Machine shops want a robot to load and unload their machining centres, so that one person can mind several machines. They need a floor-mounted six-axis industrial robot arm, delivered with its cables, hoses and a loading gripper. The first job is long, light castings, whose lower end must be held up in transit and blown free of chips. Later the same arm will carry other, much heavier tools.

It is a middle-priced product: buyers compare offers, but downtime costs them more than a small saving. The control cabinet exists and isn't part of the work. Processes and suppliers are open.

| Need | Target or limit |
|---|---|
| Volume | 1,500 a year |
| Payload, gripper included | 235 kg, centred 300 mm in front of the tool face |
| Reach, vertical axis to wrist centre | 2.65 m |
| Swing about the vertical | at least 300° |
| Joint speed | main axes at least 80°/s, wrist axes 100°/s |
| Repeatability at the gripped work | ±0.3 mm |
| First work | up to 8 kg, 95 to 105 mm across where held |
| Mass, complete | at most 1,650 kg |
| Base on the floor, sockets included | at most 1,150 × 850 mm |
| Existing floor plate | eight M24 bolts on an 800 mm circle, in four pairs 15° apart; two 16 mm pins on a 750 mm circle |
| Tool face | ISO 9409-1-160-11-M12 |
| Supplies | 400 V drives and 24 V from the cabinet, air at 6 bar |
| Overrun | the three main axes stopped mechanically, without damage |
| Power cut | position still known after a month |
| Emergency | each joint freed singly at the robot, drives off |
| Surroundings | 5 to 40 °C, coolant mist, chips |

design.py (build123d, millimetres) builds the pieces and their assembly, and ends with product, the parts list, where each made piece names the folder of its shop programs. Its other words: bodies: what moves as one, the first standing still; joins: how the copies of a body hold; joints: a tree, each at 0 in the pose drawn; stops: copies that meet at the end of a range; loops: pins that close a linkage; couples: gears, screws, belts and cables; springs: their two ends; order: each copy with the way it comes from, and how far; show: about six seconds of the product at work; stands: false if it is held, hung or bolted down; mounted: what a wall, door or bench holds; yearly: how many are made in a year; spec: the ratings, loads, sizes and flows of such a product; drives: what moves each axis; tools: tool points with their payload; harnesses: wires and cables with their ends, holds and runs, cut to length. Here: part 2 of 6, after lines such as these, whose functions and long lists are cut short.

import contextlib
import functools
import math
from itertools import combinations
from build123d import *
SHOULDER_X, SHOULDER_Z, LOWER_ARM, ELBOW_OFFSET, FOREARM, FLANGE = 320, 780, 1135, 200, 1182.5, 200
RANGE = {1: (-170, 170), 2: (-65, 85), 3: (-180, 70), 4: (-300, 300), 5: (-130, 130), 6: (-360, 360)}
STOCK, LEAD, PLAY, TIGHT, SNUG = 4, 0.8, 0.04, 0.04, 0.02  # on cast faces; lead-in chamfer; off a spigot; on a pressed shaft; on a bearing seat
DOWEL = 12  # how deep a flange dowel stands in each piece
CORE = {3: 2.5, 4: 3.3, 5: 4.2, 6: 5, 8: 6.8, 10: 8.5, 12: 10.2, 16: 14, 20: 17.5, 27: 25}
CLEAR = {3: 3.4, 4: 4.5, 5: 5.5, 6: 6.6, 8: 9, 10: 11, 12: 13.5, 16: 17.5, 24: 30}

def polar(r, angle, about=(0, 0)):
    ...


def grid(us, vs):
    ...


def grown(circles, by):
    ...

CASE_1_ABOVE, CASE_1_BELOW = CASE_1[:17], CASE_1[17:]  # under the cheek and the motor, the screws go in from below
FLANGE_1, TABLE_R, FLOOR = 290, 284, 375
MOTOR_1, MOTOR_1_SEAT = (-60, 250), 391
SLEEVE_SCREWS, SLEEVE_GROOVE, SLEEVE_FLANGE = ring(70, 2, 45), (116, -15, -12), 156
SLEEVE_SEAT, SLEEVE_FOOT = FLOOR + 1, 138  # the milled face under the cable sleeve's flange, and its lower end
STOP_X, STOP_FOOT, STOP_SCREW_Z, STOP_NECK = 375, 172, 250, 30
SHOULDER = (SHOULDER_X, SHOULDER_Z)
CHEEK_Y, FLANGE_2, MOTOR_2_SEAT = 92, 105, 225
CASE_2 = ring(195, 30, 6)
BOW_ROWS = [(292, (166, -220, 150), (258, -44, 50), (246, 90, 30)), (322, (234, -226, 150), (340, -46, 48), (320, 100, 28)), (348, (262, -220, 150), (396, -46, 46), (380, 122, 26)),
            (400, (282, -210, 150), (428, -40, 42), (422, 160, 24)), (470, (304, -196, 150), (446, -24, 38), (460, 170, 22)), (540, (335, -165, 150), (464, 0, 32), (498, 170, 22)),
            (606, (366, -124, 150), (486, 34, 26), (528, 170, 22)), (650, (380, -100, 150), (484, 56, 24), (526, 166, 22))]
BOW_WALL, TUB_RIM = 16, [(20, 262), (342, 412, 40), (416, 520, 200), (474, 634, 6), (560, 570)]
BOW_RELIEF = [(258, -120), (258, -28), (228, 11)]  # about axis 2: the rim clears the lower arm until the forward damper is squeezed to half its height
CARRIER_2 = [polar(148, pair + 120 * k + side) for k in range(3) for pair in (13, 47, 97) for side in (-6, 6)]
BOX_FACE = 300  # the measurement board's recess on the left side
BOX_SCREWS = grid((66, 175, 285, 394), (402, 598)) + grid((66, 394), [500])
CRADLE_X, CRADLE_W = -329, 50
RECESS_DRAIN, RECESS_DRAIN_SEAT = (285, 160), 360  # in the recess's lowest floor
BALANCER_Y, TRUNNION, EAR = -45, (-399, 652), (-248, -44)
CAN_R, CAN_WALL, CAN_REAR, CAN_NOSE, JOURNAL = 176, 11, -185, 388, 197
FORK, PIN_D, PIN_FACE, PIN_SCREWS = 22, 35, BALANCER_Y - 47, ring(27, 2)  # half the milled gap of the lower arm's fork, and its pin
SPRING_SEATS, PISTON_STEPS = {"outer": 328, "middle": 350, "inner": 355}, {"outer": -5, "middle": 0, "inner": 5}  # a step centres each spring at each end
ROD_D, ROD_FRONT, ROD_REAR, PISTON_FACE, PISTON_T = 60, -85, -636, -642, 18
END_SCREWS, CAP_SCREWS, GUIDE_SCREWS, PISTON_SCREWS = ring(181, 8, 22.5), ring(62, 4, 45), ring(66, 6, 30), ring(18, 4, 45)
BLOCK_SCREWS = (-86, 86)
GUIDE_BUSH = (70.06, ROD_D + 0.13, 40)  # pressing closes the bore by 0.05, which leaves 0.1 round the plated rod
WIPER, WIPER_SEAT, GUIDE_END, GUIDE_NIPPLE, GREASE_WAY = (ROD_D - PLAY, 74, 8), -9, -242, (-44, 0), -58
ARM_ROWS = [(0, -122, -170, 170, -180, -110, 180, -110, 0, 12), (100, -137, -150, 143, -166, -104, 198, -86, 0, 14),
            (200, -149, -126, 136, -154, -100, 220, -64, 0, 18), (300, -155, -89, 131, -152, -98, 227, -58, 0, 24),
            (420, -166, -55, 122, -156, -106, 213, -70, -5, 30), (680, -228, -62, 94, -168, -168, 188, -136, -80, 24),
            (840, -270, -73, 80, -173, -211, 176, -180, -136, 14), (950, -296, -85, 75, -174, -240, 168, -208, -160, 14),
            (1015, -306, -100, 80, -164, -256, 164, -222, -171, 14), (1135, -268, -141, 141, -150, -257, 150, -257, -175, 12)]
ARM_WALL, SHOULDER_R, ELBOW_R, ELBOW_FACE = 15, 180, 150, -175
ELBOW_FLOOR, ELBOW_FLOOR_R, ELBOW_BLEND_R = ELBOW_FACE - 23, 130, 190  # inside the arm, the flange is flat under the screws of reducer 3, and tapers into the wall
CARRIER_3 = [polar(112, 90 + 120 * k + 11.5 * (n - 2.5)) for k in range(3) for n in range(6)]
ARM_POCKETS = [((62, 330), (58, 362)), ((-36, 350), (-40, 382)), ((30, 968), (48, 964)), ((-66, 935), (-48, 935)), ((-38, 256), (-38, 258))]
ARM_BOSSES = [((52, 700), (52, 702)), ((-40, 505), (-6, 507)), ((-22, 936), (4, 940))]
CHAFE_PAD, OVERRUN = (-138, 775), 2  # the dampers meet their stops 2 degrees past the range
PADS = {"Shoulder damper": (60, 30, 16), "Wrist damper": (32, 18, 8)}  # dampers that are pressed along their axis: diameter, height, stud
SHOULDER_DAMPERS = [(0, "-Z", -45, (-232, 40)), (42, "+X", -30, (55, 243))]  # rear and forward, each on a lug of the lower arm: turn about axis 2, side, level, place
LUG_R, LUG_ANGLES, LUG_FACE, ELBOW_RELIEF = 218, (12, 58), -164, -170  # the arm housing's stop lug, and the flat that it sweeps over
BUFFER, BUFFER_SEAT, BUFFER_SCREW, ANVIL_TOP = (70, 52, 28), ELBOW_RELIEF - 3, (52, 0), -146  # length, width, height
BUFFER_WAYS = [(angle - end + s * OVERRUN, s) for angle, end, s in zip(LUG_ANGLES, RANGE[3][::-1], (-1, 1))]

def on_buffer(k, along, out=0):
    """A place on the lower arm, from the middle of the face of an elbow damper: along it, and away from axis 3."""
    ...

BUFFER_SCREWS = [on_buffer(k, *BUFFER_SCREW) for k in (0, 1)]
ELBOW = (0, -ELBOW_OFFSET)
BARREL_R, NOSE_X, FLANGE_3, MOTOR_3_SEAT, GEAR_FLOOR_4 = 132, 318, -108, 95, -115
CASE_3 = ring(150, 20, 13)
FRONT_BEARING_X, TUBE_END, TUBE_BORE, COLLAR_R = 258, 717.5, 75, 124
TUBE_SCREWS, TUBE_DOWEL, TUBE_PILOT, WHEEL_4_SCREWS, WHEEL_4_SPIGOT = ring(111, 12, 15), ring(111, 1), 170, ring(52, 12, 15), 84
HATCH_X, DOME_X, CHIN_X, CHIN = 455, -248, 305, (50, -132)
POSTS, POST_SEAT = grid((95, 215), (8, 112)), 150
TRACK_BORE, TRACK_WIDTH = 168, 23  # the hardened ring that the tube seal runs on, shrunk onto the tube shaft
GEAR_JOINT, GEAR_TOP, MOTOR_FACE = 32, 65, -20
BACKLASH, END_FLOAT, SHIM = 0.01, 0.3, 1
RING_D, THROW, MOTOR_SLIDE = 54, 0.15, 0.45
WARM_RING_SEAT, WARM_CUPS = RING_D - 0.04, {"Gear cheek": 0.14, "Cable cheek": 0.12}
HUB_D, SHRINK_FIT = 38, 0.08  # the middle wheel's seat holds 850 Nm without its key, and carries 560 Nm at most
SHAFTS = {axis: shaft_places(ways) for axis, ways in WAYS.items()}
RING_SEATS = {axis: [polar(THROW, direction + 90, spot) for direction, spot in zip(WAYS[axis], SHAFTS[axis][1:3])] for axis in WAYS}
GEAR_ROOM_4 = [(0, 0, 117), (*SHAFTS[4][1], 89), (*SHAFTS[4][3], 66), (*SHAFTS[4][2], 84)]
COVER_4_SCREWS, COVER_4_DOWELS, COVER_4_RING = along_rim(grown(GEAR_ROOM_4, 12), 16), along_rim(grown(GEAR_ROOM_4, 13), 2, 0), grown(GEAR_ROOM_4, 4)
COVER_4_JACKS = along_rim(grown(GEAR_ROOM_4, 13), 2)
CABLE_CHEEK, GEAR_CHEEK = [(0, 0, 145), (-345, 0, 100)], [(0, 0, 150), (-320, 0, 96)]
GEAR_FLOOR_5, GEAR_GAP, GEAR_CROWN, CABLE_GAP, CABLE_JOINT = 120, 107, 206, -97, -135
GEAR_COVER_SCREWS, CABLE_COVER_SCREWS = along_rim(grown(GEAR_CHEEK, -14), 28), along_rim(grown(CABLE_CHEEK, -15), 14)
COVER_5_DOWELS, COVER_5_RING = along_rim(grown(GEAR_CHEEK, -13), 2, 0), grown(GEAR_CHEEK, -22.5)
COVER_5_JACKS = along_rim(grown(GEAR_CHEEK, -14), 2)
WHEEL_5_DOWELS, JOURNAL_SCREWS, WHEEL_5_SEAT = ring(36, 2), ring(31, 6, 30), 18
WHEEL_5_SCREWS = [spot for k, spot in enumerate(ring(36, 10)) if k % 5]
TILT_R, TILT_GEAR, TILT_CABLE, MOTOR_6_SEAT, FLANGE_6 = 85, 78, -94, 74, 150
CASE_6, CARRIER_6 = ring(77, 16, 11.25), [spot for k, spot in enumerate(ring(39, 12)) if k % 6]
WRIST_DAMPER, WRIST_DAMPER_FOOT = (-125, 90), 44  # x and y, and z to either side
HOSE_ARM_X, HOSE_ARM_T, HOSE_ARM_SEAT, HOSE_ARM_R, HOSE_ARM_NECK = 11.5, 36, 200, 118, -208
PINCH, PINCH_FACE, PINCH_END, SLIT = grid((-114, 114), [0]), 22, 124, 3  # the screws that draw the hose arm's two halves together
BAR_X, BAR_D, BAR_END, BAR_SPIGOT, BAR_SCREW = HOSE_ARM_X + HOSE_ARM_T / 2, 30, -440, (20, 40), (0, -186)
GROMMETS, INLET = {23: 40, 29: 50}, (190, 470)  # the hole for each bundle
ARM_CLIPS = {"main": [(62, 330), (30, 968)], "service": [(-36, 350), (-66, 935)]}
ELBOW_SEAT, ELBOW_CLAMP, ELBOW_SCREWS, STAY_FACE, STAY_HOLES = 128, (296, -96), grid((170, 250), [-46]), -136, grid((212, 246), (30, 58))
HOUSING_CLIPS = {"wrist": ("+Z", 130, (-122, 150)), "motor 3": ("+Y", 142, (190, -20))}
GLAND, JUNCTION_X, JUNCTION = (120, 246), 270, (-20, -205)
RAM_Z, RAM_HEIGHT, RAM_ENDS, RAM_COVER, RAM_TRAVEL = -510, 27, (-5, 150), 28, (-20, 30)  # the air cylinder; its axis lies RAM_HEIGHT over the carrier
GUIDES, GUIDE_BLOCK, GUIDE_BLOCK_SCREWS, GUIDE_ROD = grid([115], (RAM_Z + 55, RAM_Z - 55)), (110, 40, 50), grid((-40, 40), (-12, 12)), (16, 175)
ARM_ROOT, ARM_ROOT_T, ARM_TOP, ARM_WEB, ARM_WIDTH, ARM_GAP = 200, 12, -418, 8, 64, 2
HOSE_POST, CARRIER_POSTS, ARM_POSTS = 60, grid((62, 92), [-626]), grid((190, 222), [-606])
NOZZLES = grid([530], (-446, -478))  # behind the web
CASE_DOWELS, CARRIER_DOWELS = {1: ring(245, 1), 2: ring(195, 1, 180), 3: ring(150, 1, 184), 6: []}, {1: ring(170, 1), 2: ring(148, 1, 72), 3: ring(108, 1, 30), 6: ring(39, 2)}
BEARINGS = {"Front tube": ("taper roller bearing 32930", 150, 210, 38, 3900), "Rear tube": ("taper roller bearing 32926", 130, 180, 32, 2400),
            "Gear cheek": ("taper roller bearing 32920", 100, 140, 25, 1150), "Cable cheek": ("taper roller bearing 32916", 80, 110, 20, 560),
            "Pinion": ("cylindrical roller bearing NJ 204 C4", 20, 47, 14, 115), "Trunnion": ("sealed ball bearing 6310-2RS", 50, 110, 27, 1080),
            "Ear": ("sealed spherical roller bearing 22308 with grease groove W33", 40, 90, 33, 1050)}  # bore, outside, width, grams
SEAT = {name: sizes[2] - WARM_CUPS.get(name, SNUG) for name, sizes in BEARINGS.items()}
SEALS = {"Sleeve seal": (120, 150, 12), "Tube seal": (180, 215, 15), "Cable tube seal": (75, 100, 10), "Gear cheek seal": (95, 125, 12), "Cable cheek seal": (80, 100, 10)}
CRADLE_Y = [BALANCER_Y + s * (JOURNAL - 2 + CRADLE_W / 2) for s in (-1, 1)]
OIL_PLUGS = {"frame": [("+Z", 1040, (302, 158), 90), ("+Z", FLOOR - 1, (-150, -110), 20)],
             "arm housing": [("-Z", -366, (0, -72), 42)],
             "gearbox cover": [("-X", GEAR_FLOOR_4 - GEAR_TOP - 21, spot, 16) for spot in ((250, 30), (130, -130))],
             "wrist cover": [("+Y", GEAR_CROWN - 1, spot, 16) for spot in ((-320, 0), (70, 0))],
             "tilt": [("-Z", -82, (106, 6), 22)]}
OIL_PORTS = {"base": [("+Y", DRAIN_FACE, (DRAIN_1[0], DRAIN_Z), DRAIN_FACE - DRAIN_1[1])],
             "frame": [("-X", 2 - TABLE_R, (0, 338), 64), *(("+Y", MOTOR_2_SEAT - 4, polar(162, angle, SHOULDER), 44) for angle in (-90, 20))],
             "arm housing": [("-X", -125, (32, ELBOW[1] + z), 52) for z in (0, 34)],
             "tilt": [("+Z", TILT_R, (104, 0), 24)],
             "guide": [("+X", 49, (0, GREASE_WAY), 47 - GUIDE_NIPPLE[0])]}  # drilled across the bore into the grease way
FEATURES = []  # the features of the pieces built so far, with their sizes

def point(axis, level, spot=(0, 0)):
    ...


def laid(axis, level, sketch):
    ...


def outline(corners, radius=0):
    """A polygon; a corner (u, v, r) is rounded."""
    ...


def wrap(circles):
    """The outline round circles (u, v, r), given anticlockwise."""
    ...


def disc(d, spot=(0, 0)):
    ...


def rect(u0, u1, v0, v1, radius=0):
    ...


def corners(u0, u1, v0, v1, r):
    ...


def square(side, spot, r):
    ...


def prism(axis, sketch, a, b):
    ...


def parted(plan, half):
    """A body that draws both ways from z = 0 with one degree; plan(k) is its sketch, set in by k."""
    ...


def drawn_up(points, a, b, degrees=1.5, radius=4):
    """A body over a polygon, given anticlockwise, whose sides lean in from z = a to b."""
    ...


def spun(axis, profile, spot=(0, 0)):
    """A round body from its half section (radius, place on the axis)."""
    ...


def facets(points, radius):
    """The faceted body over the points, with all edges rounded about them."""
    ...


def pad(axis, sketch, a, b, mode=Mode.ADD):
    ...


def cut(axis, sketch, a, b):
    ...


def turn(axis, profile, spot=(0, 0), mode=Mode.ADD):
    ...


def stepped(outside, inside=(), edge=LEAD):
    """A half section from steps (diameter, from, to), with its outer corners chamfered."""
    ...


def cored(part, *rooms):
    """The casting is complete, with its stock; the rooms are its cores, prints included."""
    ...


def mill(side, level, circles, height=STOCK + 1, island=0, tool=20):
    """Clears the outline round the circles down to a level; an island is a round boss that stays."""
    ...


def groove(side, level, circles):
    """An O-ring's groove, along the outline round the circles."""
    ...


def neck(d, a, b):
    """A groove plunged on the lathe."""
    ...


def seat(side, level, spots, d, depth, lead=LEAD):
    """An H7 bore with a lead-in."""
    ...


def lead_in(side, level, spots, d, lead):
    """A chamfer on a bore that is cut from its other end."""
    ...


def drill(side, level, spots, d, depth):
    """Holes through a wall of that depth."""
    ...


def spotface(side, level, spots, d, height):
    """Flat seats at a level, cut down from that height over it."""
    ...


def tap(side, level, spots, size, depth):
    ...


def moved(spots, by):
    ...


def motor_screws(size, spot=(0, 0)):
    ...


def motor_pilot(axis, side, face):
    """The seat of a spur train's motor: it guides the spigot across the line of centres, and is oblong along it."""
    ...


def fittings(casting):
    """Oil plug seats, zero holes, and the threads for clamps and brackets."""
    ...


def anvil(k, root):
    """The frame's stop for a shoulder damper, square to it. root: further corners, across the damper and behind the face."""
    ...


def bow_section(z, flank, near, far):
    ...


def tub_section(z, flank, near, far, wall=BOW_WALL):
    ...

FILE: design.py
def make_frame():
    bow = Solid.make_loft([bow_section(*row) for row in BOW_ROWS]) - prism("Y", rect(0, 336, FLOOR + 12, 700), CHEEK_Y + 1, 200)
    tub = Solid.make_loft([tub_section(FLOOR, *BOW_ROWS[3][1:], wall=2 * BOW_WALL), *(tub_section(*row) for row in BOW_ROWS[3:7])])
    rim = [(226, CHEEK_Y, 5), (238, 112, 10), (240, 165, 22)]
    cradle = outline([(CRADLE_X - STOCK, 762, 6), (CRADLE_X - STOCK, 544), (CRADLE_X + 1, 544), (CRADLE_X + 1, 435, 60), (-235, 325, 40), (-60, 325), (-60, 396),
                      (-195, 432, 150), (-276, 540, 120), (-288, 762, 10)])
    with BuildPart() as part:
        add(bow)
        cut("Y", outline(TUB_RIM + [(560, 700), (20, 700)]), -300, CHEEK_Y + 2)
        cut("Z", disc(522), FLOOR - 2, 700)
        turn("Z", [(0, 240), (TABLE_R - 6, 240), (TABLE_R - 4, 242), (TABLE_R, FLOOR + 20, 6), (262, FLOOR + 20, 6), (260, FLOOR + 2), (258, FLOOR), (0, FLOOR)])
        add(tub, mode=Mode.SUBTRACT)
        cut("Y", outline([(20, FLOOR + 24), (110, FLOOR + 8, 100), (270, FLOOR + 8), (270, FLOOR + 24)]), -300, 0)
        turn("Z", [(0, FLOOR - 1), (SLEEVE_FLANGE / 2 + 1, FLOOR - 1), (SLEEVE_FLANGE / 2, SLEEVE_SEAT + STOCK), (0, SLEEVE_SEAT + STOCK)])
        turn("Y", [(0, CHEEK_Y), *rim, (150, MOTOR_2_SEAT - 4, 10), (132, MOTOR_2_SEAT + STOCK), (0, MOTOR_2_SEAT + STOCK)], SHOULDER)
        pad("Y", outline([(46, 345), (300, 345, 20), (420, 440, 20), (500, 620, 20), (500, 720), (96, 720), (46, 600, 40)]), CHEEK_Y, 142)  # cheek
        add(Pos(point("Y", 0, SHOULDER)) * Rot(0, 14, 0) * prism("Z", outline([(195, CHEEK_Y), *rim, (195, 193)]), -116, 0))  # the ring's rim runs on, down into the bow
        pad("Y", outline([(50, 366, 10), (190, 366, 30), (260, 388, 60), (410, 388, 14), (410, 610, 14), (50, 610, 14)]), 136, BOX_FACE + STOCK)  # board recess
        pad("Y", outline([(170, RECESS_DRAIN_SEAT - STOCK), (332, RECESS_DRAIN_SEAT - STOCK, 20), (332, 400), (170, 400)]), 130, 204)  # and its sump
        pad("Y", outline([(296, 360), (384, 360), (428, 460), (296, 460)]), CHEEK_Y, CHEEK_Y + 8)
        add(facets([(262, 104, 1000), (262, 170, 1000), (268, 106, 1036), (268, 168, 1036), (398, 106, 1038), (398, 168, 1038), (430, 104, 975), (430, 170, 975)], 5))
        for side, level, spot, _ in OIL_PORTS["frame"][1:]:
            turn("Y", [(0, level - 24), (15, level - 24), (13, level), (0, level)], spot)
        turn("X", [(0, 390), (47, 390), (44, 452, 5), (0, 452)], (0, 402))
        turn("Z", [(0, 215), (32, 215), (35, 218), (38, 362), (0, 362)], (STOP_X, 0))
        pad("Y", outline([(270, 250), (350, 262), (350, 350), (270, 350)]), -16, 16)
        add(spun("Z", [(0, 300), (116, 300, 16), (128, MOTOR_1_SEAT + STOCK), (0, MOTOR_1_SEAT + STOCK)], MOTOR_1) & prism("Z", wrap(square(190, MOTOR_1, 12)), 290, 400))
        cut("Z", outline([(290, -52), (342, 8), (336, 70), (284, 70)], 9), 350, FLOOR + 2)  # drip well
        for y, s in zip(CRADLE_Y, (1, -1)):
            pad("Y", cradle, y - CRADLE_W / 2, y + CRADLE_W / 2)
            cut("Y", outline([(-300, 520), (-300, 428), (-255, 382), (-200, 410), (-236, 436)], 8), y - 9 * s, y + 26 * s)
        pad("Z", rect(-250, -70, CRADLE_Y[0], CRADLE_Y[1]), FLOOR - 20, FLOOR)
        turn("Y", [(0, -120), *BOW_RELIEF, (215, 60), (215, FLANGE_2 - STOCK), (0, FLANGE_2 - STOCK)], SHOULDER, Mode.SUBTRACT)
        add(anvil(0, [(-21, 58, 0), (6, 58, 0), (-36, 58, 70), (6, 58, 70), (-21, -21, 16), (21, -21, 16)]))
        add(anvil(1, [(96, -21, 0), (96, 21, 0), (-52, 21, 120), (-44, -21, 90), (96, 21, 120), (96, -21, 90)]))
        cut("Z", wrap(square(192, MOTOR_1, 14)), MOTOR_1_SEAT + STOCK, 460)
        gears_1 = spun("Z", [(0, 195), (260, 195), (264, 240), (263, FLANGE_1 - STOCK), (221, FLANGE_1 - STOCK), (220, FLOOR - 24), (216, FLOOR - 20), (56, FLOOR - 20), (54, FLOOR + 40), (0, FLOOR + 40)])
        pinion_1 = spun("Z", [(0, 321), (48, 321), (50, 323), (52, MOTOR_1_SEAT + 44), (0, MOTOR_1_SEAT + 44)], MOTOR_1)
        gears_2 = spun("Y", [(0, 55), (176, 55), (176, 176), (168, 186), (130, MOTOR_2_SEAT - 30), (90, MOTOR_2_SEAT - 30), (78, MOTOR_2_SEAT - 16), (58, MOTOR_2_SEAT - 16), (58, MOTOR_2_SEAT + 45), (0, MOTOR_2_SEAT + 45)], SHOULDER)
        recess = prism("Y", rect(78, 382, 414, 586, 20), CHEEK_Y + 22, BOX_FACE + 45) - prism("Y", disc(440, SHOULDER), 80, 205)
        inlet = prism("Y", disc(GROMMETS[29], INLET), CHEEK_Y - 30, 190) + prism("Y", rect(84, 310, 380, 450, 14), CHEEK_Y + 22, 190)
        cut("Y", outline([(416, 450), (494, 586), (470, 610), (416, 596)], 9), CHEEK_Y + 16, 215)  # lightens the bow
        cored(part, gears_1 + pinion_1, gears_2, recess + inlet)
        mill("-Z", FLANGE_1, [(0, 0, 262)])
        seat("-Z", FLANGE_1, [(0, 0)], 450, 35)
        seat("-Z", FLOOR - 20, [(0, 0)], 120, 26, 0)
        lead_in("+Z", SLEEVE_SEAT, [(0, 0)], 120, 1.4)  # for the sleeve's O-ring
        drill("-Z", FLANGE_1, CASE_1_ABOVE, CLEAR[12], FLOOR - FLANGE_1)
        spotface("+Z", FLOOR - 2, CASE_1_ABOVE, 22, 34)
        tap("-Z", FLANGE_1, CASE_1_BELOW, 12, 18)
        seat("-Z", FLANGE_1, CASE_DOWELS[1], 10, DOWEL, 0)
        seat("-Z", 215, [(STOP_X, 0)], 40, 60)
        tap("+X", STOP_X + 37, [(0, STOP_SCREW_Z)], 10, 22)
        tap("+Z", SLEEVE_SEAT, SLEEVE_SCREWS, 6, 13)
        mill("+Z", MOTOR_1_SEAT, square(186, MOTOR_1, 12))
        mill("+Z", SLEEVE_SEAT, [(0, 0, SLEEVE_FLANGE / 2 + 2)])
        seat("+Z", MOTOR_1_SEAT, [MOTOR_1], 130, 8)
        tap("+Z", MOTOR_1_SEAT, motor_screws("large", MOTOR_1), 12, 25)
        mill("-Y", FLANGE_2, [(*SHOULDER, 213)])
        seat("-Y", FLANGE_2, [SHOULDER], 360, 47)
        tap("-Y", FLANGE_2, moved(CASE_2, SHOULDER), 12, 24)
        seat("-Y", FLANGE_2, moved(CASE_DOWELS[2], SHOULDER), 10, DOWEL, 0)
        mill("+Y", MOTOR_2_SEAT, [(*SHOULDER, 146)])
        seat("+Y", MOTOR_2_SEAT, [SHOULDER], 130, 8)
        tap("+Y", MOTOR_2_SEAT, motor_screws("large", SHOULDER), 12, 20)
        mill("+Y", BOX_FACE, corners(40, 420, 340, 620, 12))
        tap("+Y", BOX_FACE, BOX_SCREWS, 6, 15)
        spotface("-Z", RECESS_DRAIN_SEAT, [RECESS_DRAIN], 22, 22)
        tap("-Z", RECESS_DRAIN_SEAT, [RECESS_DRAIN], 12, 24)
        drill("+Z", 610, [GLAND], GROMMETS[23], 25)
        for y in CRADLE_Y:
            mill("-X", CRADLE_X, corners(y - 36, y + 36, 542, 775, 11))
            tap("-X", CRADLE_X, [(y, TRUNNION[1] + z) for z in BLOCK_SCREWS], 16, 30)
        fittings("frame")
    return part.part


# ================================================================ lower arm
def arm_row(s):
    """The lower arm's section at s, on curves through its rows that never overshoot them."""
    rates = [[(v - u) / (b[0] - a[0]) for u, v in zip(a, b)] for a, b in zip(ARM_ROWS, ARM_ROWS[1:])]
    slopes = [rates[0], *([2 * p * q / (p + q) if p * q > 0 else 0 for p, q in zip(a, b)] for a, b in zip(rates, rates[1:])), rates[-1]]
    k = max(k for k, row in enumerate(ARM_ROWS[:-1]) if row[0] <= s)
    h = ARM_ROWS[k + 1][0] - ARM_ROWS[k][0]
    t = (s - ARM_ROWS[k][0]) / h
    return [(1 + 2 * t) * (1 - t) ** 2 * a + t * (1 - t) ** 2 * h * p + t * t * (3 - 2 * t) * b + t * t * (t - 1) * h * q
            for a, b, p, q in zip(ARM_ROWS[k], ARM_ROWS[k + 1], slopes[k], slopes[k + 1])]


def arm_face(spot):
    return round(arm_row(spot[1])[1])


def arm_section(s, wall=0):
    """Eight facets: the outer face, a wide bevel to each edge, the two edges, and narrow bevels to the inner face."""
    _, outer, x0, x1, rear, rear_y, front, front_y, inner, bevel = arm_row(s)
    inner -= 3
    line = [Vector(p) for p in ((x0, outer), (x1, outer), (front, front_y), (front, inner - bevel), (front - 1.6 * bevel, inner),
                                (rear + 1.6 * bevel, inner), (rear, inner - bevel), (rear, rear_y))]
    normals = [Vector(0, 0, 1).cross(b - a).normalized() for a, b in zip(line, line[1:] + line[:1])]
    line = [p + (m + n) * wall / (1 + m.dot(n)) for p, m, n in zip(line, normals[-1:] + normals[:-1], normals)]
    return Pos(0, 0, s) * outline([(p.X, p.Y) for p in line], 3 if wall else 9)


def make_lower_arm():
    room = Solid.make_loft([arm_section(s, ARM_WALL).outer_wire() for s in range(160, 1061, 50)])
    room -= [prism("Y", disc(2 * LUG_R + 106, (0, LOWER_ARM)), ELBOW_RELIEF - ARM_WALL, -100), *(prism("Y", disc(30, spot), BUFFER_SEAT - 25, -100) for spot in BUFFER_SCREWS)]
    room -= prism("Y", disc(76, (138, 1026)), -320, -212)  # behind the calibration notch
    room -= spun("Y", [(0, ELBOW_FLOOR), (ELBOW_FLOOR_R, ELBOW_FLOOR), (ELBOW_BLEND_R, ELBOW_FACE), (0, ELBOW_FACE)], (0, LOWER_ARM))
    lug = wrap([(*EAR, 52), (-110, -20, 62)])
    with BuildPart() as part:
        loft([arm_section(LOWER_ARM * k / 22) for k in range(23)])
        for s, r, face, out, tip in ((0, SHOULDER_R, 0, -1, -98), (LOWER_ARM, ELBOW_R, ELBOW_FACE, 1, -208)):
            head = spun("Y", [(0, face - 3), (r - 19.2, face - 3, 9), (r, face - 15, 9), (r, face - 140), (0, face - 140)], (0, s))
            add(head & prism("X", outline([(face, s), (arm_row(s)[1], s), (tip, s + out * (r + 1)), (face, s + out * (r + 1))]), -r - 1, r + 1))
            pad("Y", disc(2 * r - 20, (0, s)), face - 20, face + STOCK)
        cut("Y", disc(2 * LUG_R + 76, (0, LOWER_ARM)), ELBOW_RELIEF, -100)
        pad("Y", outline([on_buffer(k, BUFFER[0] - STOCK, out) for k, out in ((0, -32), (1, -32), (1, 44), (0, 44))], 5), ELBOW_RELIEF - 5, ANVIL_TOP)
        pad("Y", lug, PIN_FACE, BALANCER_Y - FORK - 3)
        pad("Y", lug, BALANCER_Y + FORK + 3, STOCK - 1)
        pad("Y", disc(76, EAR), PIN_FACE - 3, PIN_FACE)
        for s in (-1, 1):
            pad("Y", disc(56, EAR), BALANCER_Y + s * (FORK - 3), BALANCER_Y + s * (FORK + 3))
        (_, _, rear, (x, y)), (lean, _, front, (reach, z)) = SHOULDER_DAMPERS
        add(facets([(x + u, v, rear + 4 + w) for u in (-26, 24) for v, w in ((-8, 0), (y + 24, 0), (y + 24, 22), (-8, 44))], 4))
        add(Rot(0, lean, 0) * facets([(front - 4 - w, v, z + u) for u in (-22, 26) for v, w in ((-12, 0), (reach + 24, 0), (reach + 24, 22), (-12, 66))], 4))
        pad("X", rect(CHAFE_PAD[0] - 20, CHAFE_PAD[0] + 20, CHAFE_PAD[1] - 45, CHAFE_PAD[1] + 45, 10), 168, 186)
        pad("Z", rect(-10, 28, -46, -24, 3), -SHOULDER_R - 2, 6 - SHOULDER_R)  # pad for the calibration mark
        for a, b in ARM_BOSSES:
            pad("Y", wrap([(*a, 16), (*b, 16)]), arm_row(a[1])[1] + 8, arm_face(a) - 9)
        for a, b in ARM_POCKETS:
            cut("Y", wrap([(*a, 17), (*b, 17)]), -320, arm_face(a) + 5)
        add(facets([(118, -254, 1008), (136, -230, 1024), (124, -252, 1046), (115, -300, 1005), (121, -300, 1048), (172, -280, 1000), (170, -240, 1024), (172, -280, 1058)], 2), mode=Mode.SUBTRACT)  # calibration notch
        shoulder_mouth = prism("Y", wrap([(0, 0, 165), (-8, 120, 104)]), -200, -26)
        elbow_mouth = prism("Y", wrap([(0, LOWER_ARM + 17, 119), (-42, LOWER_ARM - 15, 93), (42, LOWER_ARM - 15, 93)]), -309, ELBOW_FLOOR)
        clips = [spot for spots in ARM_CLIPS.values() for spot in spots]
        cored(part, room + shoulder_mouth + elbow_mouth - [prism("Y", disc(34, spot), arm_face(spot) - 5, arm_face(spot) + 22) for spot in clips])
        mill("+Y", 0, [(0, 0, 184)])
        seat("+Y", 0, [(0, 0)], 250, 7)
        drill("+Y", 0, CARRIER_2, CLEAR[16], 26)
        spotface("-Y", -25, CARRIER_2, 26, 3)
        seat("+Y", 0, CARRIER_DOWELS[2], 10, DOWEL, 0)
        mill("-Y", PIN_FACE, [(*EAR, 40)], 4)
        seat("-Y", PIN_FACE, [EAR], PIN_D, 90)
        tap("-Y", PIN_FACE, moved(PIN_SCREWS, EAR), 6, 13)
        mill("-X", EAR[0] + 29, corners(BALANCER_Y - FORK, BALANCER_Y + FORK, EAR[1] - 40, EAR[1] + 40, 2), 58)
        for k, (_, s) in enumerate(BUFFER_WAYS):
            heel, half = BUFFER[0] - 6, BUFFER[1] / 2 - 5.5
            mill("+Y", BUFFER_SEAT, [(*on_buffer(k, *spot), 6) for spot in ((5, half), (heel, half), (heel, -half), (5, -half))][::s], STOCK, tool=10)
            mill("+Y", BUFFER_SEAT, [(*on_buffer(k, BUFFER[0] - 11, side * BUFFER[1] / 2), 11) for side in (-1, 1)], BUFFER[2] + 6)  # the anvil's face
        tap("+Y", BUFFER_SEAT, BUFFER_SCREWS, 8, 16)
        mill("+Y", ELBOW_FACE, [(0, LOWER_ARM, 146)], 18)
        seat("+Y", ELBOW_FACE, [(0, LOWER_ARM)], 180, 7)
        seat("+Y", ELBOW_FACE, moved(CARRIER_DOWELS[3], (0, LOWER_ARM)), 10, DOWEL, 0)
        drill("+Y", ELBOW_FACE, moved(CARRIER_3, (0, LOWER_ARM)), CLEAR[12], 23)
        spotface("-Y", ELBOW_FACE - 22, moved(CARRIER_3, (0, LOWER_ARM)), 20, 3)
        for pairs, rise in ((ARM_BOSSES, -9), (ARM_POCKETS[:4], 5)):
            for a, b in pairs:
                tap("-Y", arm_face(a) + rise, [a, b] if math.dist(a, b) > 10 and a not in clips else [b], 10, 14 if rise < 0 else 21)  # for extra equipment
        for spot in clips:
            drill("-Y", arm_face(spot) + 5, [spot], CLEAR[8], 17)
        tap("+X", 186, moved(grid([0], (-25, 25)), CHAFE_PAD), 6, 12)
        for lean, side, level, spot in SHOULDER_DAMPERS:
            with Locations(Rot(0, lean, 0)):
                tap(side, level, [spot], 16, 22)
            FEATURES[-1].update(jig=True, lean=lean)
        fittings("lower arm")
    return part.part

# ================================================================ upper arm
def make_arm_housing():
    joint, wall = GEAR_FLOOR_4 - GEAR_JOINT, GEAR_FLOOR_4 - MOTOR_FACE
    motor = SHAFTS[4][3]
    with BuildPart() as part:
        turn("X", [(0, -110), (141, -110), (141, -62, 8), (BARREL_R, -50, 8), (BARREL_R, 225, 60), (123, 262, 30), (120, NOSE_X + STOCK), (0, NOSE_X + STOCK)])
        pad("X", wrap(grown(GEAR_ROOM_4, 25)), joint - STOCK, wall - 12)
        for spot in SHAFTS[4][1:3]:
            pad("X", disc(RING_D + 16, spot), wall - 14, wall + 1)
        pad("X", wrap(square(126, motor, 12)), wall - 14, wall + STOCK)
        turn("Y", [(0, FLANGE_3 - STOCK), (170, FLANGE_3 - STOCK), (172, -55, 20), (122, 10, 30), (122, MOTOR_3_SEAT + STOCK), (0, MOTOR_3_SEAT + STOCK)], ELBOW)
        add(facets([(92, -134, -8), (168, -134, -10), (255, -84, -150), (258, -80, -200), (110, -104, -305), (40, -128, -90), (250, 20, -90), (258, 20, -200), (110, -30, -305), (40, 20, -90)], 7))
        lug = spun("Y", [(LUG_R - 40, -80), (LUG_R - 22, LUG_FACE, 5), (LUG_R + 22, LUG_FACE, 5), (LUG_R + 42, -80)], ELBOW)
        add(lug & prism("Y", outline([ELBOW, *(polar(400, angle, ELBOW) for angle in LUG_ANGLES)]), -200, 0))
        pad("Y", rect(-10, 185, 22, 66, 4), -136, -100)  # rating plate pad
        pad("X", wrap([(*CHIN, 22), (CHIN[0] - 22, CHIN[1] + 56, 50)]), 235, CHIN_X)  # boss for the calibration tool
        for spot in POSTS:
            turn("Z", [(0, 30), (24, 30), (21, POST_SEAT + STOCK), (0, POST_SEAT + STOCK)], spot)
        pad("Z", rect(150, 270, -100, -30, 12), 60, ELBOW_SEAT)  # seats of the harness bracket, its stay, the junction box and two clips
        pad("Y", rect(198, 260, 16, 72, 8), STAY_FACE, -85)
        pad("X", rect(JUNCTION[0] - 66, JUNCTION[0] + 66, JUNCTION[1] - 22, JUNCTION[1] + 40, 10), 225, JUNCTION_X)
        for side, level, spot in HOUSING_CLIPS.values():
            pad(side, disc(24, spot), level - 22, level)
        pad("X", wrap([(*spot, 14) for _, _, spot, _ in OIL_PORTS["arm housing"]]), OIL_PORTS["arm housing"][0][1], -100)
        cut("Y", disc(338, ELBOW), -160, FLANGE_3 - STOCK)
        cut("X", wrap(grown(GEAR_ROOM_4, 31)), -200, joint - STOCK)
        gears_3 = spun("Y", [(0, -160), (131, -160), (131, -72, 4), (128, -52, 14), (88, -2, 14), (88, 66, 12), (56, 76, 4), (56, MOTOR_3_SEAT + 45), (0, MOTOR_3_SEAT + 45)], ELBOW)
        around_3 = spun("Y", [(0, -170), (181, -170), (181, -98), (168, -84), (168, -72), (146, -50), (102, 4), (102, 110), (0, 110)], ELBOW)
        barrel = spun("X", [(0, -125), (78, -125), (78, -72), (120, -62, 8), (120, 222, 20), (98, 246), (98, NOSE_X + 50), (0, NOSE_X + 50)])
        barrel = barrel + prism("Y", outline([(110, -70), (110, -280), (246, -198), (238, -130), (214, -70)], 12), -70, -18) - around_3
        cored(part, gears_3, barrel + prism("X", wrap(GEAR_ROOM_4), joint - 50, GEAR_FLOOR_4 - 2))
        mill("-X", joint, grown(GEAR_ROOM_4, 29))
        mill("-X", GEAR_FLOOR_4, grown(GEAR_ROOM_4, -1), 3)
        seat("-X", GEAR_FLOOR_4, [(0, 0)], SEAT["Rear tube"], 32)
        seat("-X", GEAR_FLOOR_4, RING_SEATS[4], RING_D, 14)
        spotface("-X", GEAR_FLOOR_4 + 15, SHAFTS[4][1:3], 38, 2)
        drill("-X", GEAR_FLOOR_4, [motor], 60, 24)
        seat("-X", joint, COVER_4_DOWELS, 8, 12, 0)
        tap("-X", joint, COVER_4_SCREWS, 8, 18)
        mill("+X", NOSE_X, [(0, 0, 126)])
        seat("+X", NOSE_X, [(0, 0)], 215, 18)
        seat("+X", NOSE_X - 18, [(0, 0)], SEAT["Front tube"], NOSE_X - 18 - FRONT_BEARING_X)
        mill("+X", wall, square(132, motor, 12))
        motor_pilot(4, "+X", wall)
        tap("+X", wall, motor_screws("medium", motor), 8, 13)
        mill("-Y", FLANGE_3, [(*ELBOW, 168)])
        seat("-Y", FLANGE_3, [ELBOW], 270, 30)
        tap("-Y", FLANGE_3, moved(CASE_3, ELBOW), 12, 23)
        seat("-Y", FLANGE_3, moved(CASE_DOWELS[3], ELBOW), 10, DOWEL, 0)
        mill("+Y", MOTOR_3_SEAT, square(182, ELBOW, 13))
        seat("+Y", MOTOR_3_SEAT, [ELBOW], 130, 8)
        tap("+Y", MOTOR_3_SEAT, motor_screws("large", ELBOW), 12, 22)
        spotface("+Z", POST_SEAT, POSTS, 46, STOCK + 1)
        tap("+Z", POST_SEAT, POSTS, 12, 19)
        fittings("arm housing")
    return part.part


def dished(axis, circles, a, b, c, inset):
    """A cover's body: upright from a to b, then bevelled in to its crown at c."""
    return Solid.make_loft([laid(axis, level, wrap(grown(circles, by))).outer_wire() for level, by in ((a, 0), (b, -1), (c, -inset))], ruled=True)


def make_gearbox_cover():
    joint, top = GEAR_FLOOR_4 - GEAR_JOINT, GEAR_FLOOR_4 - GEAR_TOP
    room = dished("X", GEAR_ROOM_4, joint + STOCK + 1, top - 4, top - 12, 8) + spun("X", [(0, top), (99, top), (79, DOME_X + 16, 14), (42, DOME_X + 16), (41, -270), (0, -270)])
    with BuildPart() as part:
        add(dished("X", grown(GEAR_ROOM_4, 25), joint + STOCK, top + 1, top - 22, 20))
        turn("X", [(0, top), (110, top), (88, DOME_X, 24), (0, DOME_X)])
        add(room - [spun("X", [(0, top - 20), (36, top - 20), (35, top + 2), (0, top + 2)], s) for s in SHAFTS[4][1:3]], mode=Mode.SUBTRACT)
        for _, level, spot, depth in OIL_PLUGS["gearbox cover"]:
            turn("X", [(0, level + 4), (14, level + 4), (13, level + depth), (0, level + depth)], spot)
        cored(part)
        mill("+X", joint, grown(GEAR_ROOM_4, 29))
        for spot in SHAFTS[4][1:3]:
            mill("+X", top, [(*spot, 38)], 3)
        seat("+X", top, RING_SEATS[4], WARM_RING_SEAT, 14 + END_FLOAT)
        spotface("+X", top - 15, SHAFTS[4][1:3], 38, 2)
        groove("+X", joint, COVER_4_RING)
        seat("+X", joint, COVER_4_DOWELS, 8, 10, 0)
        drill("+X", joint, COVER_4_SCREWS, CLEAR[8], 16)
        spotface("-X", joint - 16, COVER_4_SCREWS + COVER_4_JACKS, 15, 40)
        tap("+X", joint, COVER_4_JACKS, 8, 19)  # for jacking the cover off
        seat("-X", DOME_X, [(0, 0)], 100, 12)
        fittings("gearbox cover")
    return part.part


def tube_shaft_profile(stock=0):
    """The outside from the gear end, in three stretches: the turned seats, the shank as cast, and the turned collar."""
    s, shoulder, rear, front, track, collar = stock, FRONT_BEARING_X + 38, (130 + SNUG) / 2, (150 + SNUG) / 2, (TRACK_BORE + SHRINK_FIT) / 2, TUBE_END - 20
    seats = [(64 + s, GEAR_FLOOR_4 - s), (rear + s, GEAR_FLOOR_4 + 1), (rear + s, 215), (74 + s, 245), (front + s, 255), (front + s, shoulder - s), (track - 1 + s, shoulder - s),
             (track + s, shoulder + 3 - s), (track + s, NOSE_X + 3 - s), (112 + s, NOSE_X + 3 - s), (112 + s, 328), (102 + s, 350), (100, 380)]
    return seats, [(100, 515), (103, 530), (103, 575), (95, 625)], [(95, 680), (95 + s, collar - s), (COLLAR_R, collar - s)]


def make_seal_track():
    d = SEALS["Tube seal"][0]
    with BuildPart() as part:
        turn("Z", [(d / 2 - 1, 0), (d / 2, 2.5), *stepped([(d, 0, TRACK_WIDTH)], [(TRACK_BORE, 0, TRACK_WIDTH)])[2:]])  # a long chamfer leads the lip on
    return part.part


def make_tube_shaft():
    room = spun("X", [(0, -190), (33, -190), (33, -80), (52, -60), (52, 215), (62, 250), (62, 300), (87, 365), (88, 570), (82, 630), (79, TUBE_END + 70), (0, TUBE_END + 70)])
    seats, shank, collar = tube_shaft_profile()
    seam = spun("X", [(0, 386), *((r + 0.8, x) for r, x in [(100, 386), *shank, (95, 672)]), (0, 672)])
    with BuildPart() as part:
        turn("X", [(0, GEAR_FLOOR_4 - STOCK), *sum(tube_shaft_profile(STOCK), []), (COLLAR_R, TUBE_END + STOCK), (0, TUBE_END + STOCK)])
        add(seam & prism("Y", rect(NOSE_X, TUBE_END, -COLLAR_R, COLLAR_R), -1.2, 1.2))  # the bead along the parting
        for s in (-1, 1):  # flat pads for the labels
            add(facets([(x, s * y, z) for y, half, ends in ((100, 26, (412, 508)), (84, 44, (396, 524))) for x in ends for z in (-half, half)], 2))
        cored(part, room)
        mill("-X", GEAR_FLOOR_4, [(0, 0, 72)])
        mill("+X", TUBE_END, [(0, 0, COLLAR_R + 4)])
        turn("X", [(0, GEAR_FLOOR_4), *seats, (110, 390), (110, 660), *collar[:-1], (140, TUBE_END - 20), (140, TUBE_END), (0, TUBE_END)], mode=Mode.INTERSECT)
        seat("-X", GEAR_FLOOR_4, [(0, 0)], WHEEL_4_SPIGOT, 6)
        seat("-X", GEAR_FLOOR_4 + 6, [(0, 0)], TUBE_BORE, 14)
        tap("-X", GEAR_FLOOR_4, WHEEL_4_SCREWS, 10, 22)
        seat("+X", TUBE_END, [(0, 0)], TUBE_PILOT, 7)
        drill("+X", TUBE_END, TUBE_SCREWS, CLEAR[12], 20)
        seat("+X", TUBE_END, TUBE_DOWEL, 10.1, DOWEL + 1, 0)
        mill("+Z", 94, corners(HATCH_X - 82, HATCH_X + 82, -52, 52, 11), 10)
        mill("+Z", 76, [(HATCH_X + 35, 0, 22), (HATCH_X - 35, 0, 22)], 18)  # hand hole for the wrist harness
        tap("+Z", 94, grid((HATCH_X - 68, HATCH_X + 68), [0]), 5, 12)
        fittings("tube shaft")
    return part.part


# ================================================================ wrist
def make_wrist_housing():
    rear, joint, motor = TUBE_END - FOREARM, GEAR_FLOOR_5 + GEAR_JOINT, SHAFTS[5][3]
    motor_seat = GEAR_FLOOR_5 + MOTOR_FACE
    with BuildPart() as part:
        pad("Y", wrap(CABLE_CHEEK), CABLE_JOINT - STOCK, 0)
        pad("Y", wrap(GEAR_CHEEK), 0, joint + STOCK)
        turn("X", [(0, rear - 9), (COLLAR_R, rear - 9), (COLLAR_R, -385, 20), (100, -350), (0, -350)])
        add(facets([(x, y, s * z) for s in (-1, 1) for x, y, z in ((-392, -30, 120), (-392, 45, 120), (-285, -35, 126), (-285, 68, 126), (-195, -126, 112), (-185, 143, 113),
                                                                   (-408, -120, 55), (-384, 138, 55))], 6))
        cut("Z", outline([(200, CABLE_GAP), (200, GEAR_GAP), (-200, GEAR_GAP, 25), (-234, 68, 25), (-234, -58, 25), (-200, CABLE_GAP, 25)]), -160, 160)
        for s in (-1, 1):
            add(facets([(x, y, s * z) for x, y, z in ((-222, -48, 70), (-222, 58, 70), (-190, -85, 76), (-190, 95, 76), (-284, -26, 140), (-284, 66, 140), (-212, -90, 140),
                                                      (-180, 122, 140), (-110, 97, 150), (-110, -85, 150))], 10), mode=Mode.SUBTRACT)  # the fork's flared throat
        add(facets([(x, y, z) for x, h in ((-240, 32), (-228, 28)) for y in (5 - h, 5 + h) for z in (-h, h)], 5))  # boss over motor 5
        turn("X", [(0, -233), (14, -233, 5), (23, -222), (0, -222)], (5, 0), Mode.SUBTRACT)
        turn("X", [(0, 135), (15, 135), (14, 153, 2), (0, 153)], (-114, 0))  # calibration boss, and a notch in each cheek
        cut("X", rect(-112, -90, -62, -28, 3), 128, 160)
        cut("X", rect(112, 130, -40, -18, 3), 142, 160)
        turn("Y", [(0, TILT_GEAR + 2), (78, TILT_GEAR + 2, 3), (82, GEAR_GAP + 1), (0, GEAR_GAP + 1)])
        for spot in SHAFTS[5][1:3]:
            turn("Y", [(0, GEAR_GAP - 10), (33, GEAR_GAP - 10, 3), (37, GEAR_GAP + 1), (0, GEAR_GAP + 1)], spot)
        pad("Z", rect(WRIST_DAMPER[0] - 19, WRIST_DAMPER[0] + 17, WRIST_DAMPER[1] - 16, GEAR_GAP + 8, 6), -WRIST_DAMPER_FOOT, WRIST_DAMPER_FOOT)  # carries the two dampers
        for end in RANGE[5]:  # room for the turning disc and the tool's first plates
            add(Rot(0, end + math.copysign(OVERRUN, end), 0) * spun("X", [(0, FLANGE - 23), (104, FLANGE - 23), (129, FLANGE + 6), (129, FLANGE + 90), (0, FLANGE + 90)]), mode=Mode.SUBTRACT)
        gears = prism("Y", wrap(grown(GEAR_CHEEK, -27)), GEAR_FLOOR_5 + 2, joint + 45) + prism("Y", disc(116), 50, joint) + prism("Y", disc(76, motor), 90, joint)
        pocket = prism("Y", wrap(square(144, motor, 14)), CABLE_JOINT - 45, motor_seat + 2) - prism("Y", wrap(square(122, motor, 8)), motor_seat - STOCK, motor_seat + 3)
        pocket -= prism("Y", disc(RING_D + 14, SHAFTS[5][2]), motor_seat - STOCK, motor_seat + 3)
        passage = prism("Z", outline([(rear - 55, 42), (rear - 55, -62), (-440, -62), (-405, -112), (-380, -112), (-380, 42)]), -42, 42)
        passage += spun("X", [(0, rear - 55), (77, rear - 55), (77, rear + 10, 4), (98, rear + 36, 8), (98, -400, 8), (0, -400)])
        trough = prism("Y", wrap([(-105, 0, 36), (-350, 0, 62)]), CABLE_JOINT - 45, -112)
        cored(part, gears + pocket + passage + trough, prism("Y", disc(92), CABLE_JOINT - 45, -60))
        mill("+Y", joint, grown(GEAR_CHEEK, 4))
        mill("+Y", GEAR_FLOOR_5, grown(GEAR_CHEEK, -28), 3)
        seat("+Y", GEAR_FLOOR_5, [(0, 0)], SEAT["Gear cheek"], 25)
        seat("+Y", GEAR_FLOOR_5 - 25, [(0, 0)], 125, 21)
        seat("+Y", GEAR_FLOOR_5, RING_SEATS[5], WARM_RING_SEAT, 14)
        spotface("+Y", GEAR_FLOOR_5 - 15, SHAFTS[5][1:3], 38, 2)
        seat("+Y", joint, COVER_5_DOWELS, 8, 12, 0)
        tap("+Y", joint, GEAR_COVER_SCREWS, 8, 17)
        mill("-Y", CABLE_JOINT, grown(CABLE_CHEEK, 4))
        seat("-Y", CABLE_JOINT, [(0, 0)], SEAT["Cable cheek"], 20)
        seat("-Y", CABLE_JOINT + 20, [(0, 0)], 100, 19)
        mill("-Y", motor_seat, square(124, motor, 6), tool=10)
        motor_pilot(5, "-Y", motor_seat)
        tap("-Y", motor_seat, motor_screws("medium", motor), 8, 13)
        tap("-Y", CABLE_JOINT, CABLE_COVER_SCREWS, 8, 17)
        mill("-X", rear - 5, [(0, 0, 128)])
        mill("-X", rear, [(0, 0, 128)], 6, island=TUBE_PILOT - PLAY)
        tap("-X", rear, TUBE_SCREWS, 12, 24)
        seat("-X", rear, TUBE_DOWEL, 10, DOWEL, 0)
        fittings("wrist")
    return part.part


def make_wrist_gear_cover():
    joint, top = GEAR_FLOOR_5 + GEAR_JOINT, GEAR_FLOOR_5 + GEAR_TOP
    room = dished("Y", grown(GEAR_CHEEK, -27), joint - STOCK - 1, top + 1, top + 13, 16)
    with BuildPart() as part:
        add(dished("Y", GEAR_CHEEK, joint - STOCK, joint + 20, GEAR_CROWN, 34))
        add(room - [spun("Y", [(0, top + 10), (22, top + 10), (23, top - 2), (35, top - 2), (36, top + 18), (0, top + 18)], s) for s in SHAFTS[5][1:3]], mode=Mode.SUBTRACT)
        for _, level, spot, depth in OIL_PLUGS["wrist cover"]:
            turn("Y", [(0, level - 4), (14, level - 4), (13, level - depth), (0, level - depth)], spot)
        cored(part)
        mill("-Y", joint, grown(GEAR_CHEEK, 4))
        for spot in SHAFTS[5][1:3]:
            mill("-Y", top, [(*spot, 38)], 3)
        seat("-Y", top, RING_SEATS[5], WARM_RING_SEAT, 14 + END_FLOAT)
        spotface("-Y", top + 15, SHAFTS[5][1:3], 38, 2)
        groove("-Y", joint, COVER_5_RING)
        seat("-Y", joint, COVER_5_DOWELS, 8, 10, 0)
        drill("-Y", joint, GEAR_COVER_SCREWS, CLEAR[8], 17)
        spotface("+Y", joint + 16, GEAR_COVER_SCREWS + COVER_5_JACKS, 19, 38)
        tap("-Y", joint, COVER_5_JACKS, 8, 19)  # for jacking the cover off
        fittings("wrist cover")
    return part.part


def make_wrist_cable_cover():
    with BuildPart() as part:
        add(dished("Y", CABLE_CHEEK, CABLE_JOINT + STOCK, CABLE_JOINT - 23, CABLE_JOINT - 51, 30))
        add(dished("Y", grown(CABLE_CHEEK, -27), CABLE_JOINT + STOCK + 1, CABLE_JOINT - 36, CABLE_JOINT - 45, 8), mode=Mode.SUBTRACT)
        cored(part)
        mill("+Y", CABLE_JOINT, grown(CABLE_CHEEK, 4))
        drill("+Y", CABLE_JOINT, CABLE_COVER_SCREWS, CLEAR[8], 16)
        spotface("-Y", CABLE_JOINT - 16, CABLE_COVER_SCREWS, 17, 36)
    return part.part


def make_tilt_housing():
    reach, top = math.radians(RANGE[5][1] + OVERRUN), WRIST_DAMPER_FOOT + PADS["Wrist damper"][1]
    flank = [(x * math.cos(reach) + top * math.sin(reach), top * math.cos(reach) - x * math.sin(reach)) for x in (WRIST_DAMPER[0] + 40, WRIST_DAMPER[0] - 15)]
    flank.append((FLANGE_6, flank[1][1]))
    drawn = lambda x0, x1, y0, y1: parted(lambda k: rect(x0 + k, x1 - k, y0 + k, y1 - k), 110)
    fork = parted(lambda k: outline([(k - 100, k - 58), (MOTOR_6_SEAT - 6 - k, k - 58, 55 - k), (MOTOR_6_SEAT - 6 - k, 58 - k, 55 - k), (k - 100, 58 - k)]), 100)
    fork += prism("X", rect(-57, 57, -55, 55, 14), 0, MOTOR_6_SEAT + 1) - prism("X", rect(-47, 47, -47, 47, 5), MOTOR_6_SEAT - STOCK, MOTOR_6_SEAT + 1)
    gears = spun("X", [(0, 40), (35, 40), (35, 92), (62, 92, 4), (63, FLANGE_6 + 40), (0, FLANGE_6 + 40)]) & drawn(0, FLANGE_6 + 35, -100, 100)
    with BuildPart() as part:
        add(spun("X", [(0, -20), (TILT_R - 6, -20), (TILT_R, 60), (TILT_R, FLANGE_6 + 10), (0, FLANGE_6 + 10)]) & drawn(-19, FLANGE_6 + STOCK, -100, 100))
        add(spun("Y", [(0, TILT_CABLE - 10), (49, TILT_CABLE - 10), (54, -74, 6), (64, -68, 4), (64, TILT_GEAR + 10), (0, TILT_GEAR + 10)]) & drawn(-100, 100, TILT_CABLE - STOCK, TILT_GEAR + STOCK))
        add(prism("Y", outline([(x, -z) for x, z in flank] + flank[::-1] + [(flank[0][0] - 1, 0, 0)], 2), 40, GEAR_GAP) & drawn(0, FLANGE_6 - 4, 49, GEAR_GAP - 3))  # stop lug
        add(prism("X", outline([(-94, 0), (-93.5, -24, 8), (-55, -24), (-55, 24), (-93.5, 24, 8)]), -80, -30) & drawn(-72, 0, -100, 0))  # duct for the lead of motor 6
        cored(part, gears, fork - gears)
        mill("+X", FLANGE_6, [(0, 0, 90)])
        seat("+X", FLANGE_6, [(0, 0)], 135, 36)
        seat("+X", 92, [(0, 0)], 80, 23, 0)
        tap("+X", FLANGE_6, CASE_6, 6, 18)
        mill("-X", MOTOR_6_SEAT, square(96, (0, 0), 6), tool=10)
        tap("-X", MOTOR_6_SEAT, motor_screws("small"), 6, 12)
        mill("+Y", TILT_GEAR, [(0, 0, 86)], 8)
        seat("+Y", TILT_GEAR, [(0, 0)], 40, 6)
        tap("+Y", TILT_GEAR, WHEEL_5_SCREWS, 12, 26)
        seat("+Y", TILT_GEAR, WHEEL_5_DOWELS, 12 + SNUG, 14, 0)
        mill("-Y", TILT_CABLE, [(0, 0, 58)])
        seat("-Y", TILT_CABLE, [(0, 0)], 48, 39)
        tap("-Y", TILT_CABLE, JOURNAL_SCREWS, 6, 14)
        drill("-X", -72, [(-74, 0)], 20, 52)
        fittings("tilt")
    return part.part


# ================================================================ balancer castings
def make_balancer_housing():
    with BuildPart() as part:
        turn("Z", [(0, CAN_REAR - STOCK - 0.7), (196, CAN_REAR - STOCK - 0.7), (196, CAN_REAR + 30, 6), (CAN_R, CAN_REAR + 46, 10), (CAN_R, 338, 14), (150, 345, 4), (146, 365, 8), (112, 370, 4),
                   (108, CAN_NOSE + STOCK), (0, CAN_NOSE + STOCK)])
        for s in (-1, 1):
            turn("Y", [(0, s * 150), (58, s * 150), (52, s * (JOURNAL - 6), 4), (31, s * (JOURNAL - 6)), (29, s * (JOURNAL + 27)), (0, s * (JOURNAL + 27))])
        pad("Y", outline([(-170, 95), (-204, 110, 14), (-204, 140, 14), (-170, 155)]), -9, 9)  # lifting eye
        bore, (outer, middle, inner) = CAN_R - CAN_WALL, SPRING_SEATS.values()
        cored(part, spun("Z", [(0, CAN_REAR - 70), (bore, CAN_REAR - 70), (bore, outer, 3), (136.5, outer, 1),
                               (136, middle, 3), (110.5, middle, 1), (110, inner, 2), (84, inner, 3), (80, 358, 3), (46, 360), (46, CAN_NOSE + 60), (0, CAN_NOSE + 60)]))
        mill("-Z", CAN_REAR, [(0, 0, 200)])
        tap("-Z", CAN_REAR, END_SCREWS, 12, 21)
        mill("+Z", CAN_NOSE, [(0, 0, 112)])
        seat("+Z", CAN_NOSE, [(0, 0)], 100, 30)
        tap("+Z", CAN_NOSE, GUIDE_SCREWS, 10, 18)
        for side, s in (("+Y", 1), ("-Y", -1)):
            mill(side, s * JOURNAL, [(0, 0, 46)], 28, island=BEARINGS["Trunnion"][1] - SNUG)  # the load stands still on the inner ring, so this one slides on
        drill("-Y", -9, [(-190, 125)], 14, 18)
    return part.part


def make_trunnion_block():
    foot = CRADLE_X - TRUNNION[0]
    with BuildPart() as part:
        turn("Z", [(0, -STOCK), (70, -STOCK), (68, 40, 8), (40, 44), (38, CRADLE_W - 1, 3), (0, CRADLE_W - 1)])
        half = lambda k: [(0, 64 - k), (foot - 31 + k, 68 - k, 3), (foot - 31 + k, 104 - k, 4), (foot + STOCK, 104 - k)]
        loft([laid("Z", z, outline([(p[0], -p[1], *p[2:]) for p in half(k)] + half(k)[::-1])) for z, k in ((-STOCK, 0), (42, 1))], ruled=True)
        turn("Z", [(0, -STOCK), (51, -STOCK), (49, 26, 4), (0, 26)], mode=Mode.SUBTRACT)
        cored(part)
        mill("-Z", 0, corners(-76, foot + 10, -110, 110, 12))
        seat("-Z", 0, [(0, 0)], SEAT["Trunnion"], 29)
        mill("-Z", 32, [(0, 0, 47)], 3)
        mill("+X", foot, corners(-110, 110, -10, 52, 11))
        drill("+X", foot, grid(BLOCK_SCREWS, [CRADLE_W / 2]), CLEAR[16], 31)
        spotface("-X", foot - 28, grid(BLOCK_SCREWS, [CRADLE_W / 2]), 26, 4)
    return part.part


def make_piston():
    outer, middle, inner = PISTON_STEPS.values()
    with BuildPart() as part:
        turn("Z", [(0, -PISTON_T), (161, -PISTON_T, 3), (162, outer), (137, outer), (136, middle), (112, middle), (111, inner), (89, inner), (87, 12, 3), (0, 12)])
        cored(part)
        mill("+Z", 12, [(0, 0, 34)])
        seat("+Z", 12, [(0, 0)], ROD_D, 12 + PISTON_FACE - ROD_REAR)
        drill("-Z", -PISTON_T, PISTON_SCREWS, CLEAR[12], PISTON_T + ROD_REAR - PISTON_FACE)
    return part.part


def make_link_ear():
    with BuildPart() as part:
        turn("Y", [(0, -20), (56, -20, 6), (58, 0), (56, 20, 6), (0, 20)])
        shank = lambda k: outline([(-39 - k, -35), (-21 - k, -64, 20), (-21 - k, ROD_FRONT - STOCK), (21 + k, ROD_FRONT - STOCK), (21 + k, -64, 20), (39 + k, -35)])
        loft([laid("Y", y, shank(k)) for y, k in ((-19, 0), (0, 1), (19, 0))], ruled=True)
        turn("Y", [(0, -21), (37, -21), (36, 0), (37, 21), (0, 21)], mode=Mode.SUBTRACT)
        cored(part)
        seat("-Y", -20, [(0, 0)], SEAT["Ear"], 36.5)
        seat("-Y", 16.5, [(0, 0)], 80, 4, 0)
        mill("-Z", ROD_FRONT, [(0, 0, 32)])
        tap("-Z", ROD_FRONT, [(0, 0)], 27, 30)
        tap("+X", 58, [(0, 0)], 8, 8)
        drill("+X", 58, [(0, 0)], CORE[8], 14)  # to the groove in the bearing's outer ring
    return part.part


# ================================================================ castings at the tool
def half_clamp(s):
    """The upper (1) or lower (-1) half of the ring round the tool adapter, as cast, with a lug at each end."""
    half, bore = HOSE_ARM_T / 2, HOSE_ARM_SEAT / 2 - 3
    hoop = spun("Z", [(0, -half), (HOSE_ARM_R - 0.5, -half, 3), (HOSE_ARM_R, 0), (HOSE_ARM_R - 0.5, half, 3), (0, half)])
    hoop += parted(lambda k: rect(k - PINCH_END - 2, PINCH_END + 2 - k, k - PINCH_FACE - 2, PINCH_FACE + 2 - k, 3), half - 4)
    if s < 0:
        side = lambda k: [(22 - k, HOSE_ARM_NECK - 2 + k, 3), (24 - k, -156, 60), (72 - k, -84)]
        hoop += parted(lambda k: outline(side(k) + [(-p[0], *p[1:]) for p in side(k)[::-1]]), half)
    gap = parted(lambda k: rect(-200, 200, *sorted((s * (SLIT / 2 + k), -s * 300))), half + 1)
    return hoop - gap - spun("Z", [(0, -half), (bore + 0.5, -half), (bore, 0), (bore + 0.5, half), (0, half)])


def make_hose_arm():
    half = HOSE_ARM_T / 2
    with BuildPart() as part:
        add(half_clamp(-1))
        cored(part)
        seat("+Z", half, [(0, 0)], HOSE_ARM_SEAT + 0.1, HOSE_ARM_T + 0.5)
        mill("-Y", HOSE_ARM_NECK, corners(-34, 34, -30, 30, 11))
        seat("-Y", HOSE_ARM_NECK, [(0, 0)], BAR_SPIGOT[0], BAR_SPIGOT[1] + 2, 0)
        tap("+Y", -SLIT / 2, PINCH, 8, PINCH_FACE + 3)
        drill("+Z", half, [BAR_SCREW], CLEAR[6], half)
        tap("-Z", -half, [BAR_SCREW], 6, half - 6)
    return part.part


def make_hose_arm_cap():
    with BuildPart() as part:
        add(half_clamp(1))
        cored(part)
        seat("+Z", HOSE_ARM_T / 2, [(0, 0)], HOSE_ARM_SEAT + 0.1, HOSE_ARM_T + 0.5)
        for s in (-1, 1):
            mill("+Z", 3 - HOSE_ARM_T / 2, [(s * (PINCH_END + 10.5), y, 10.5) for y in (-4, PINCH_FACE + 6)], HOSE_ARM_T - 6)
        spotface("+Y", PINCH_FACE, PINCH, 15, 34)
        drill("+Y", PINCH_FACE, PINCH, CLEAR[8], PINCH_FACE)
    return part.part


def make_gripper_arm():
    """A channel on its web: a flat top for the work's foot, a cranked lower flange, a rib, two windows, and a root wall for the rods."""
    root, wall, under = ARM_ROOT - 3, ARM_ROOT + ARM_ROOT_T + 3, ARM_TOP - ARM_WEB - 1
    beam = [(root, -582), (wall, -582), (wall, -550), (344, -542, 30), (446, -500, 30), (546, -504, 12), (618, -464, 14), (622, under), (650, under, 2), (650, ARM_TOP, 2), (root, ARM_TOP)]
    rods, axis = [(z, RAM_HEIGHT - ARM_GAP) for _, z in GUIDES], (RAM_Z, RAM_HEIGHT - ARM_GAP)
    with BuildPart() as part:
        add(drawn_up(beam, 0, ARM_WIDTH, 1))
        add(drawn_up([(176, -620), (262, -620, 8), (264, -574, 20), (300, -540), (204, -540), (204, -592), (176, -592)], 0, ARM_WEB))  # the tab for the hoses
        for pocket in ([(wall, -541), (342, -533, 24), (444, -491, 36), (486, -492), (486, under), (wall, under)], [(495, -493), (544, -495, 8), (609, -459, 8), (613, under), (495, under)]):
            add(drawn_up(pocket, ARM_WEB, ARM_WIDTH + 1, -1.2), mode=Mode.SUBTRACT)
        for window in ([(330, -516), (372, -516), (430, -486), (468, -478), (468, -450), (330, -460)], [(562, -468), (598, -451), (598, -436), (562, -436)]):
            add(drawn_up(window, -1, ARM_WEB + 1, -2, 5), mode=Mode.SUBTRACT)
        cored(part)
        mill("+Z", -0.5, [(ARM_ROOT - 16, z, 16) for z in (-568, ARM_TOP + 4)], ARM_WIDTH + 1)
        mill("+Z", ARM_WEB + 1, [(ARM_ROOT - 10.5, z, 10.5) for z in (-586, -566)], ARM_WIDTH - ARM_WEB)
        for a, b in ((-596, -551), (-530, -438)):
            mill("+Z", 12, corners(wall - 3, wall + 12, a, b, 6.5), ARM_WIDTH - 11, tool=12)
        drill("-X", ARM_ROOT, rods, CLEAR[8], ARM_ROOT_T + 2)
        drill("-X", ARM_ROOT, [axis], CLEAR[12], ARM_ROOT_T + 2)
        tap("-Z", 0, ARM_POSTS + NOZZLES, 6, ARM_WEB + 2)
    return part.part


# ================================================================ turned pieces
def make_cable_sleeve():
    with BuildPart() as part:
        turn("Z", stepped([(120 - SNUG, SLEEVE_FOOT - SLEEVE_SEAT, 0), (SLEEVE_FLANGE, 0, 5)], [(106, SLEEVE_FOOT - SLEEVE_SEAT, 5)], 2))
        neck(*SLEEVE_GROOVE)  # this O-ring and the lip seal at its foot keep the oil of axis 1 in
        drill("+Z", 5, SLEEVE_SCREWS, CLEAR[6], 5)
    return part.part


def make_stop_pin():
    with BuildPart() as part:
        turn("Z", stepped([(40 - PLAY, 0, 103)], edge=2))
        neck(STOP_NECK, STOP_SCREW_Z - STOP_FOOT - 5.5, STOP_SCREW_Z - STOP_FOOT + 5.5)
    return part.part

def make_guide_sleeve():
    with BuildPart() as part:
        front, rear = WIPER_SEAT - GUIDE_BUSH[2], GUIDE_END + GUIDE_BUSH[2]
        turn("Z", stepped([(86, GUIDE_END, -72), (100 - PLAY, -72, 0), (156, 0, 14)], [(70, GUIDE_END, rear), (64, rear, front), (70, front, WIPER_SEAT), (WIPER[1], WIPER_SEAT, 14)]))
        fittings("guide")
        drill("+Z", 14, [GUIDE_NIPPLE], CORE[8], 20 - GREASE_WAY)
        tap("+Z", 14, [GUIDE_NIPPLE], 8, 8)
        drill("+Z", 14, GUIDE_SCREWS, CLEAR[10], 14)
    return part.part
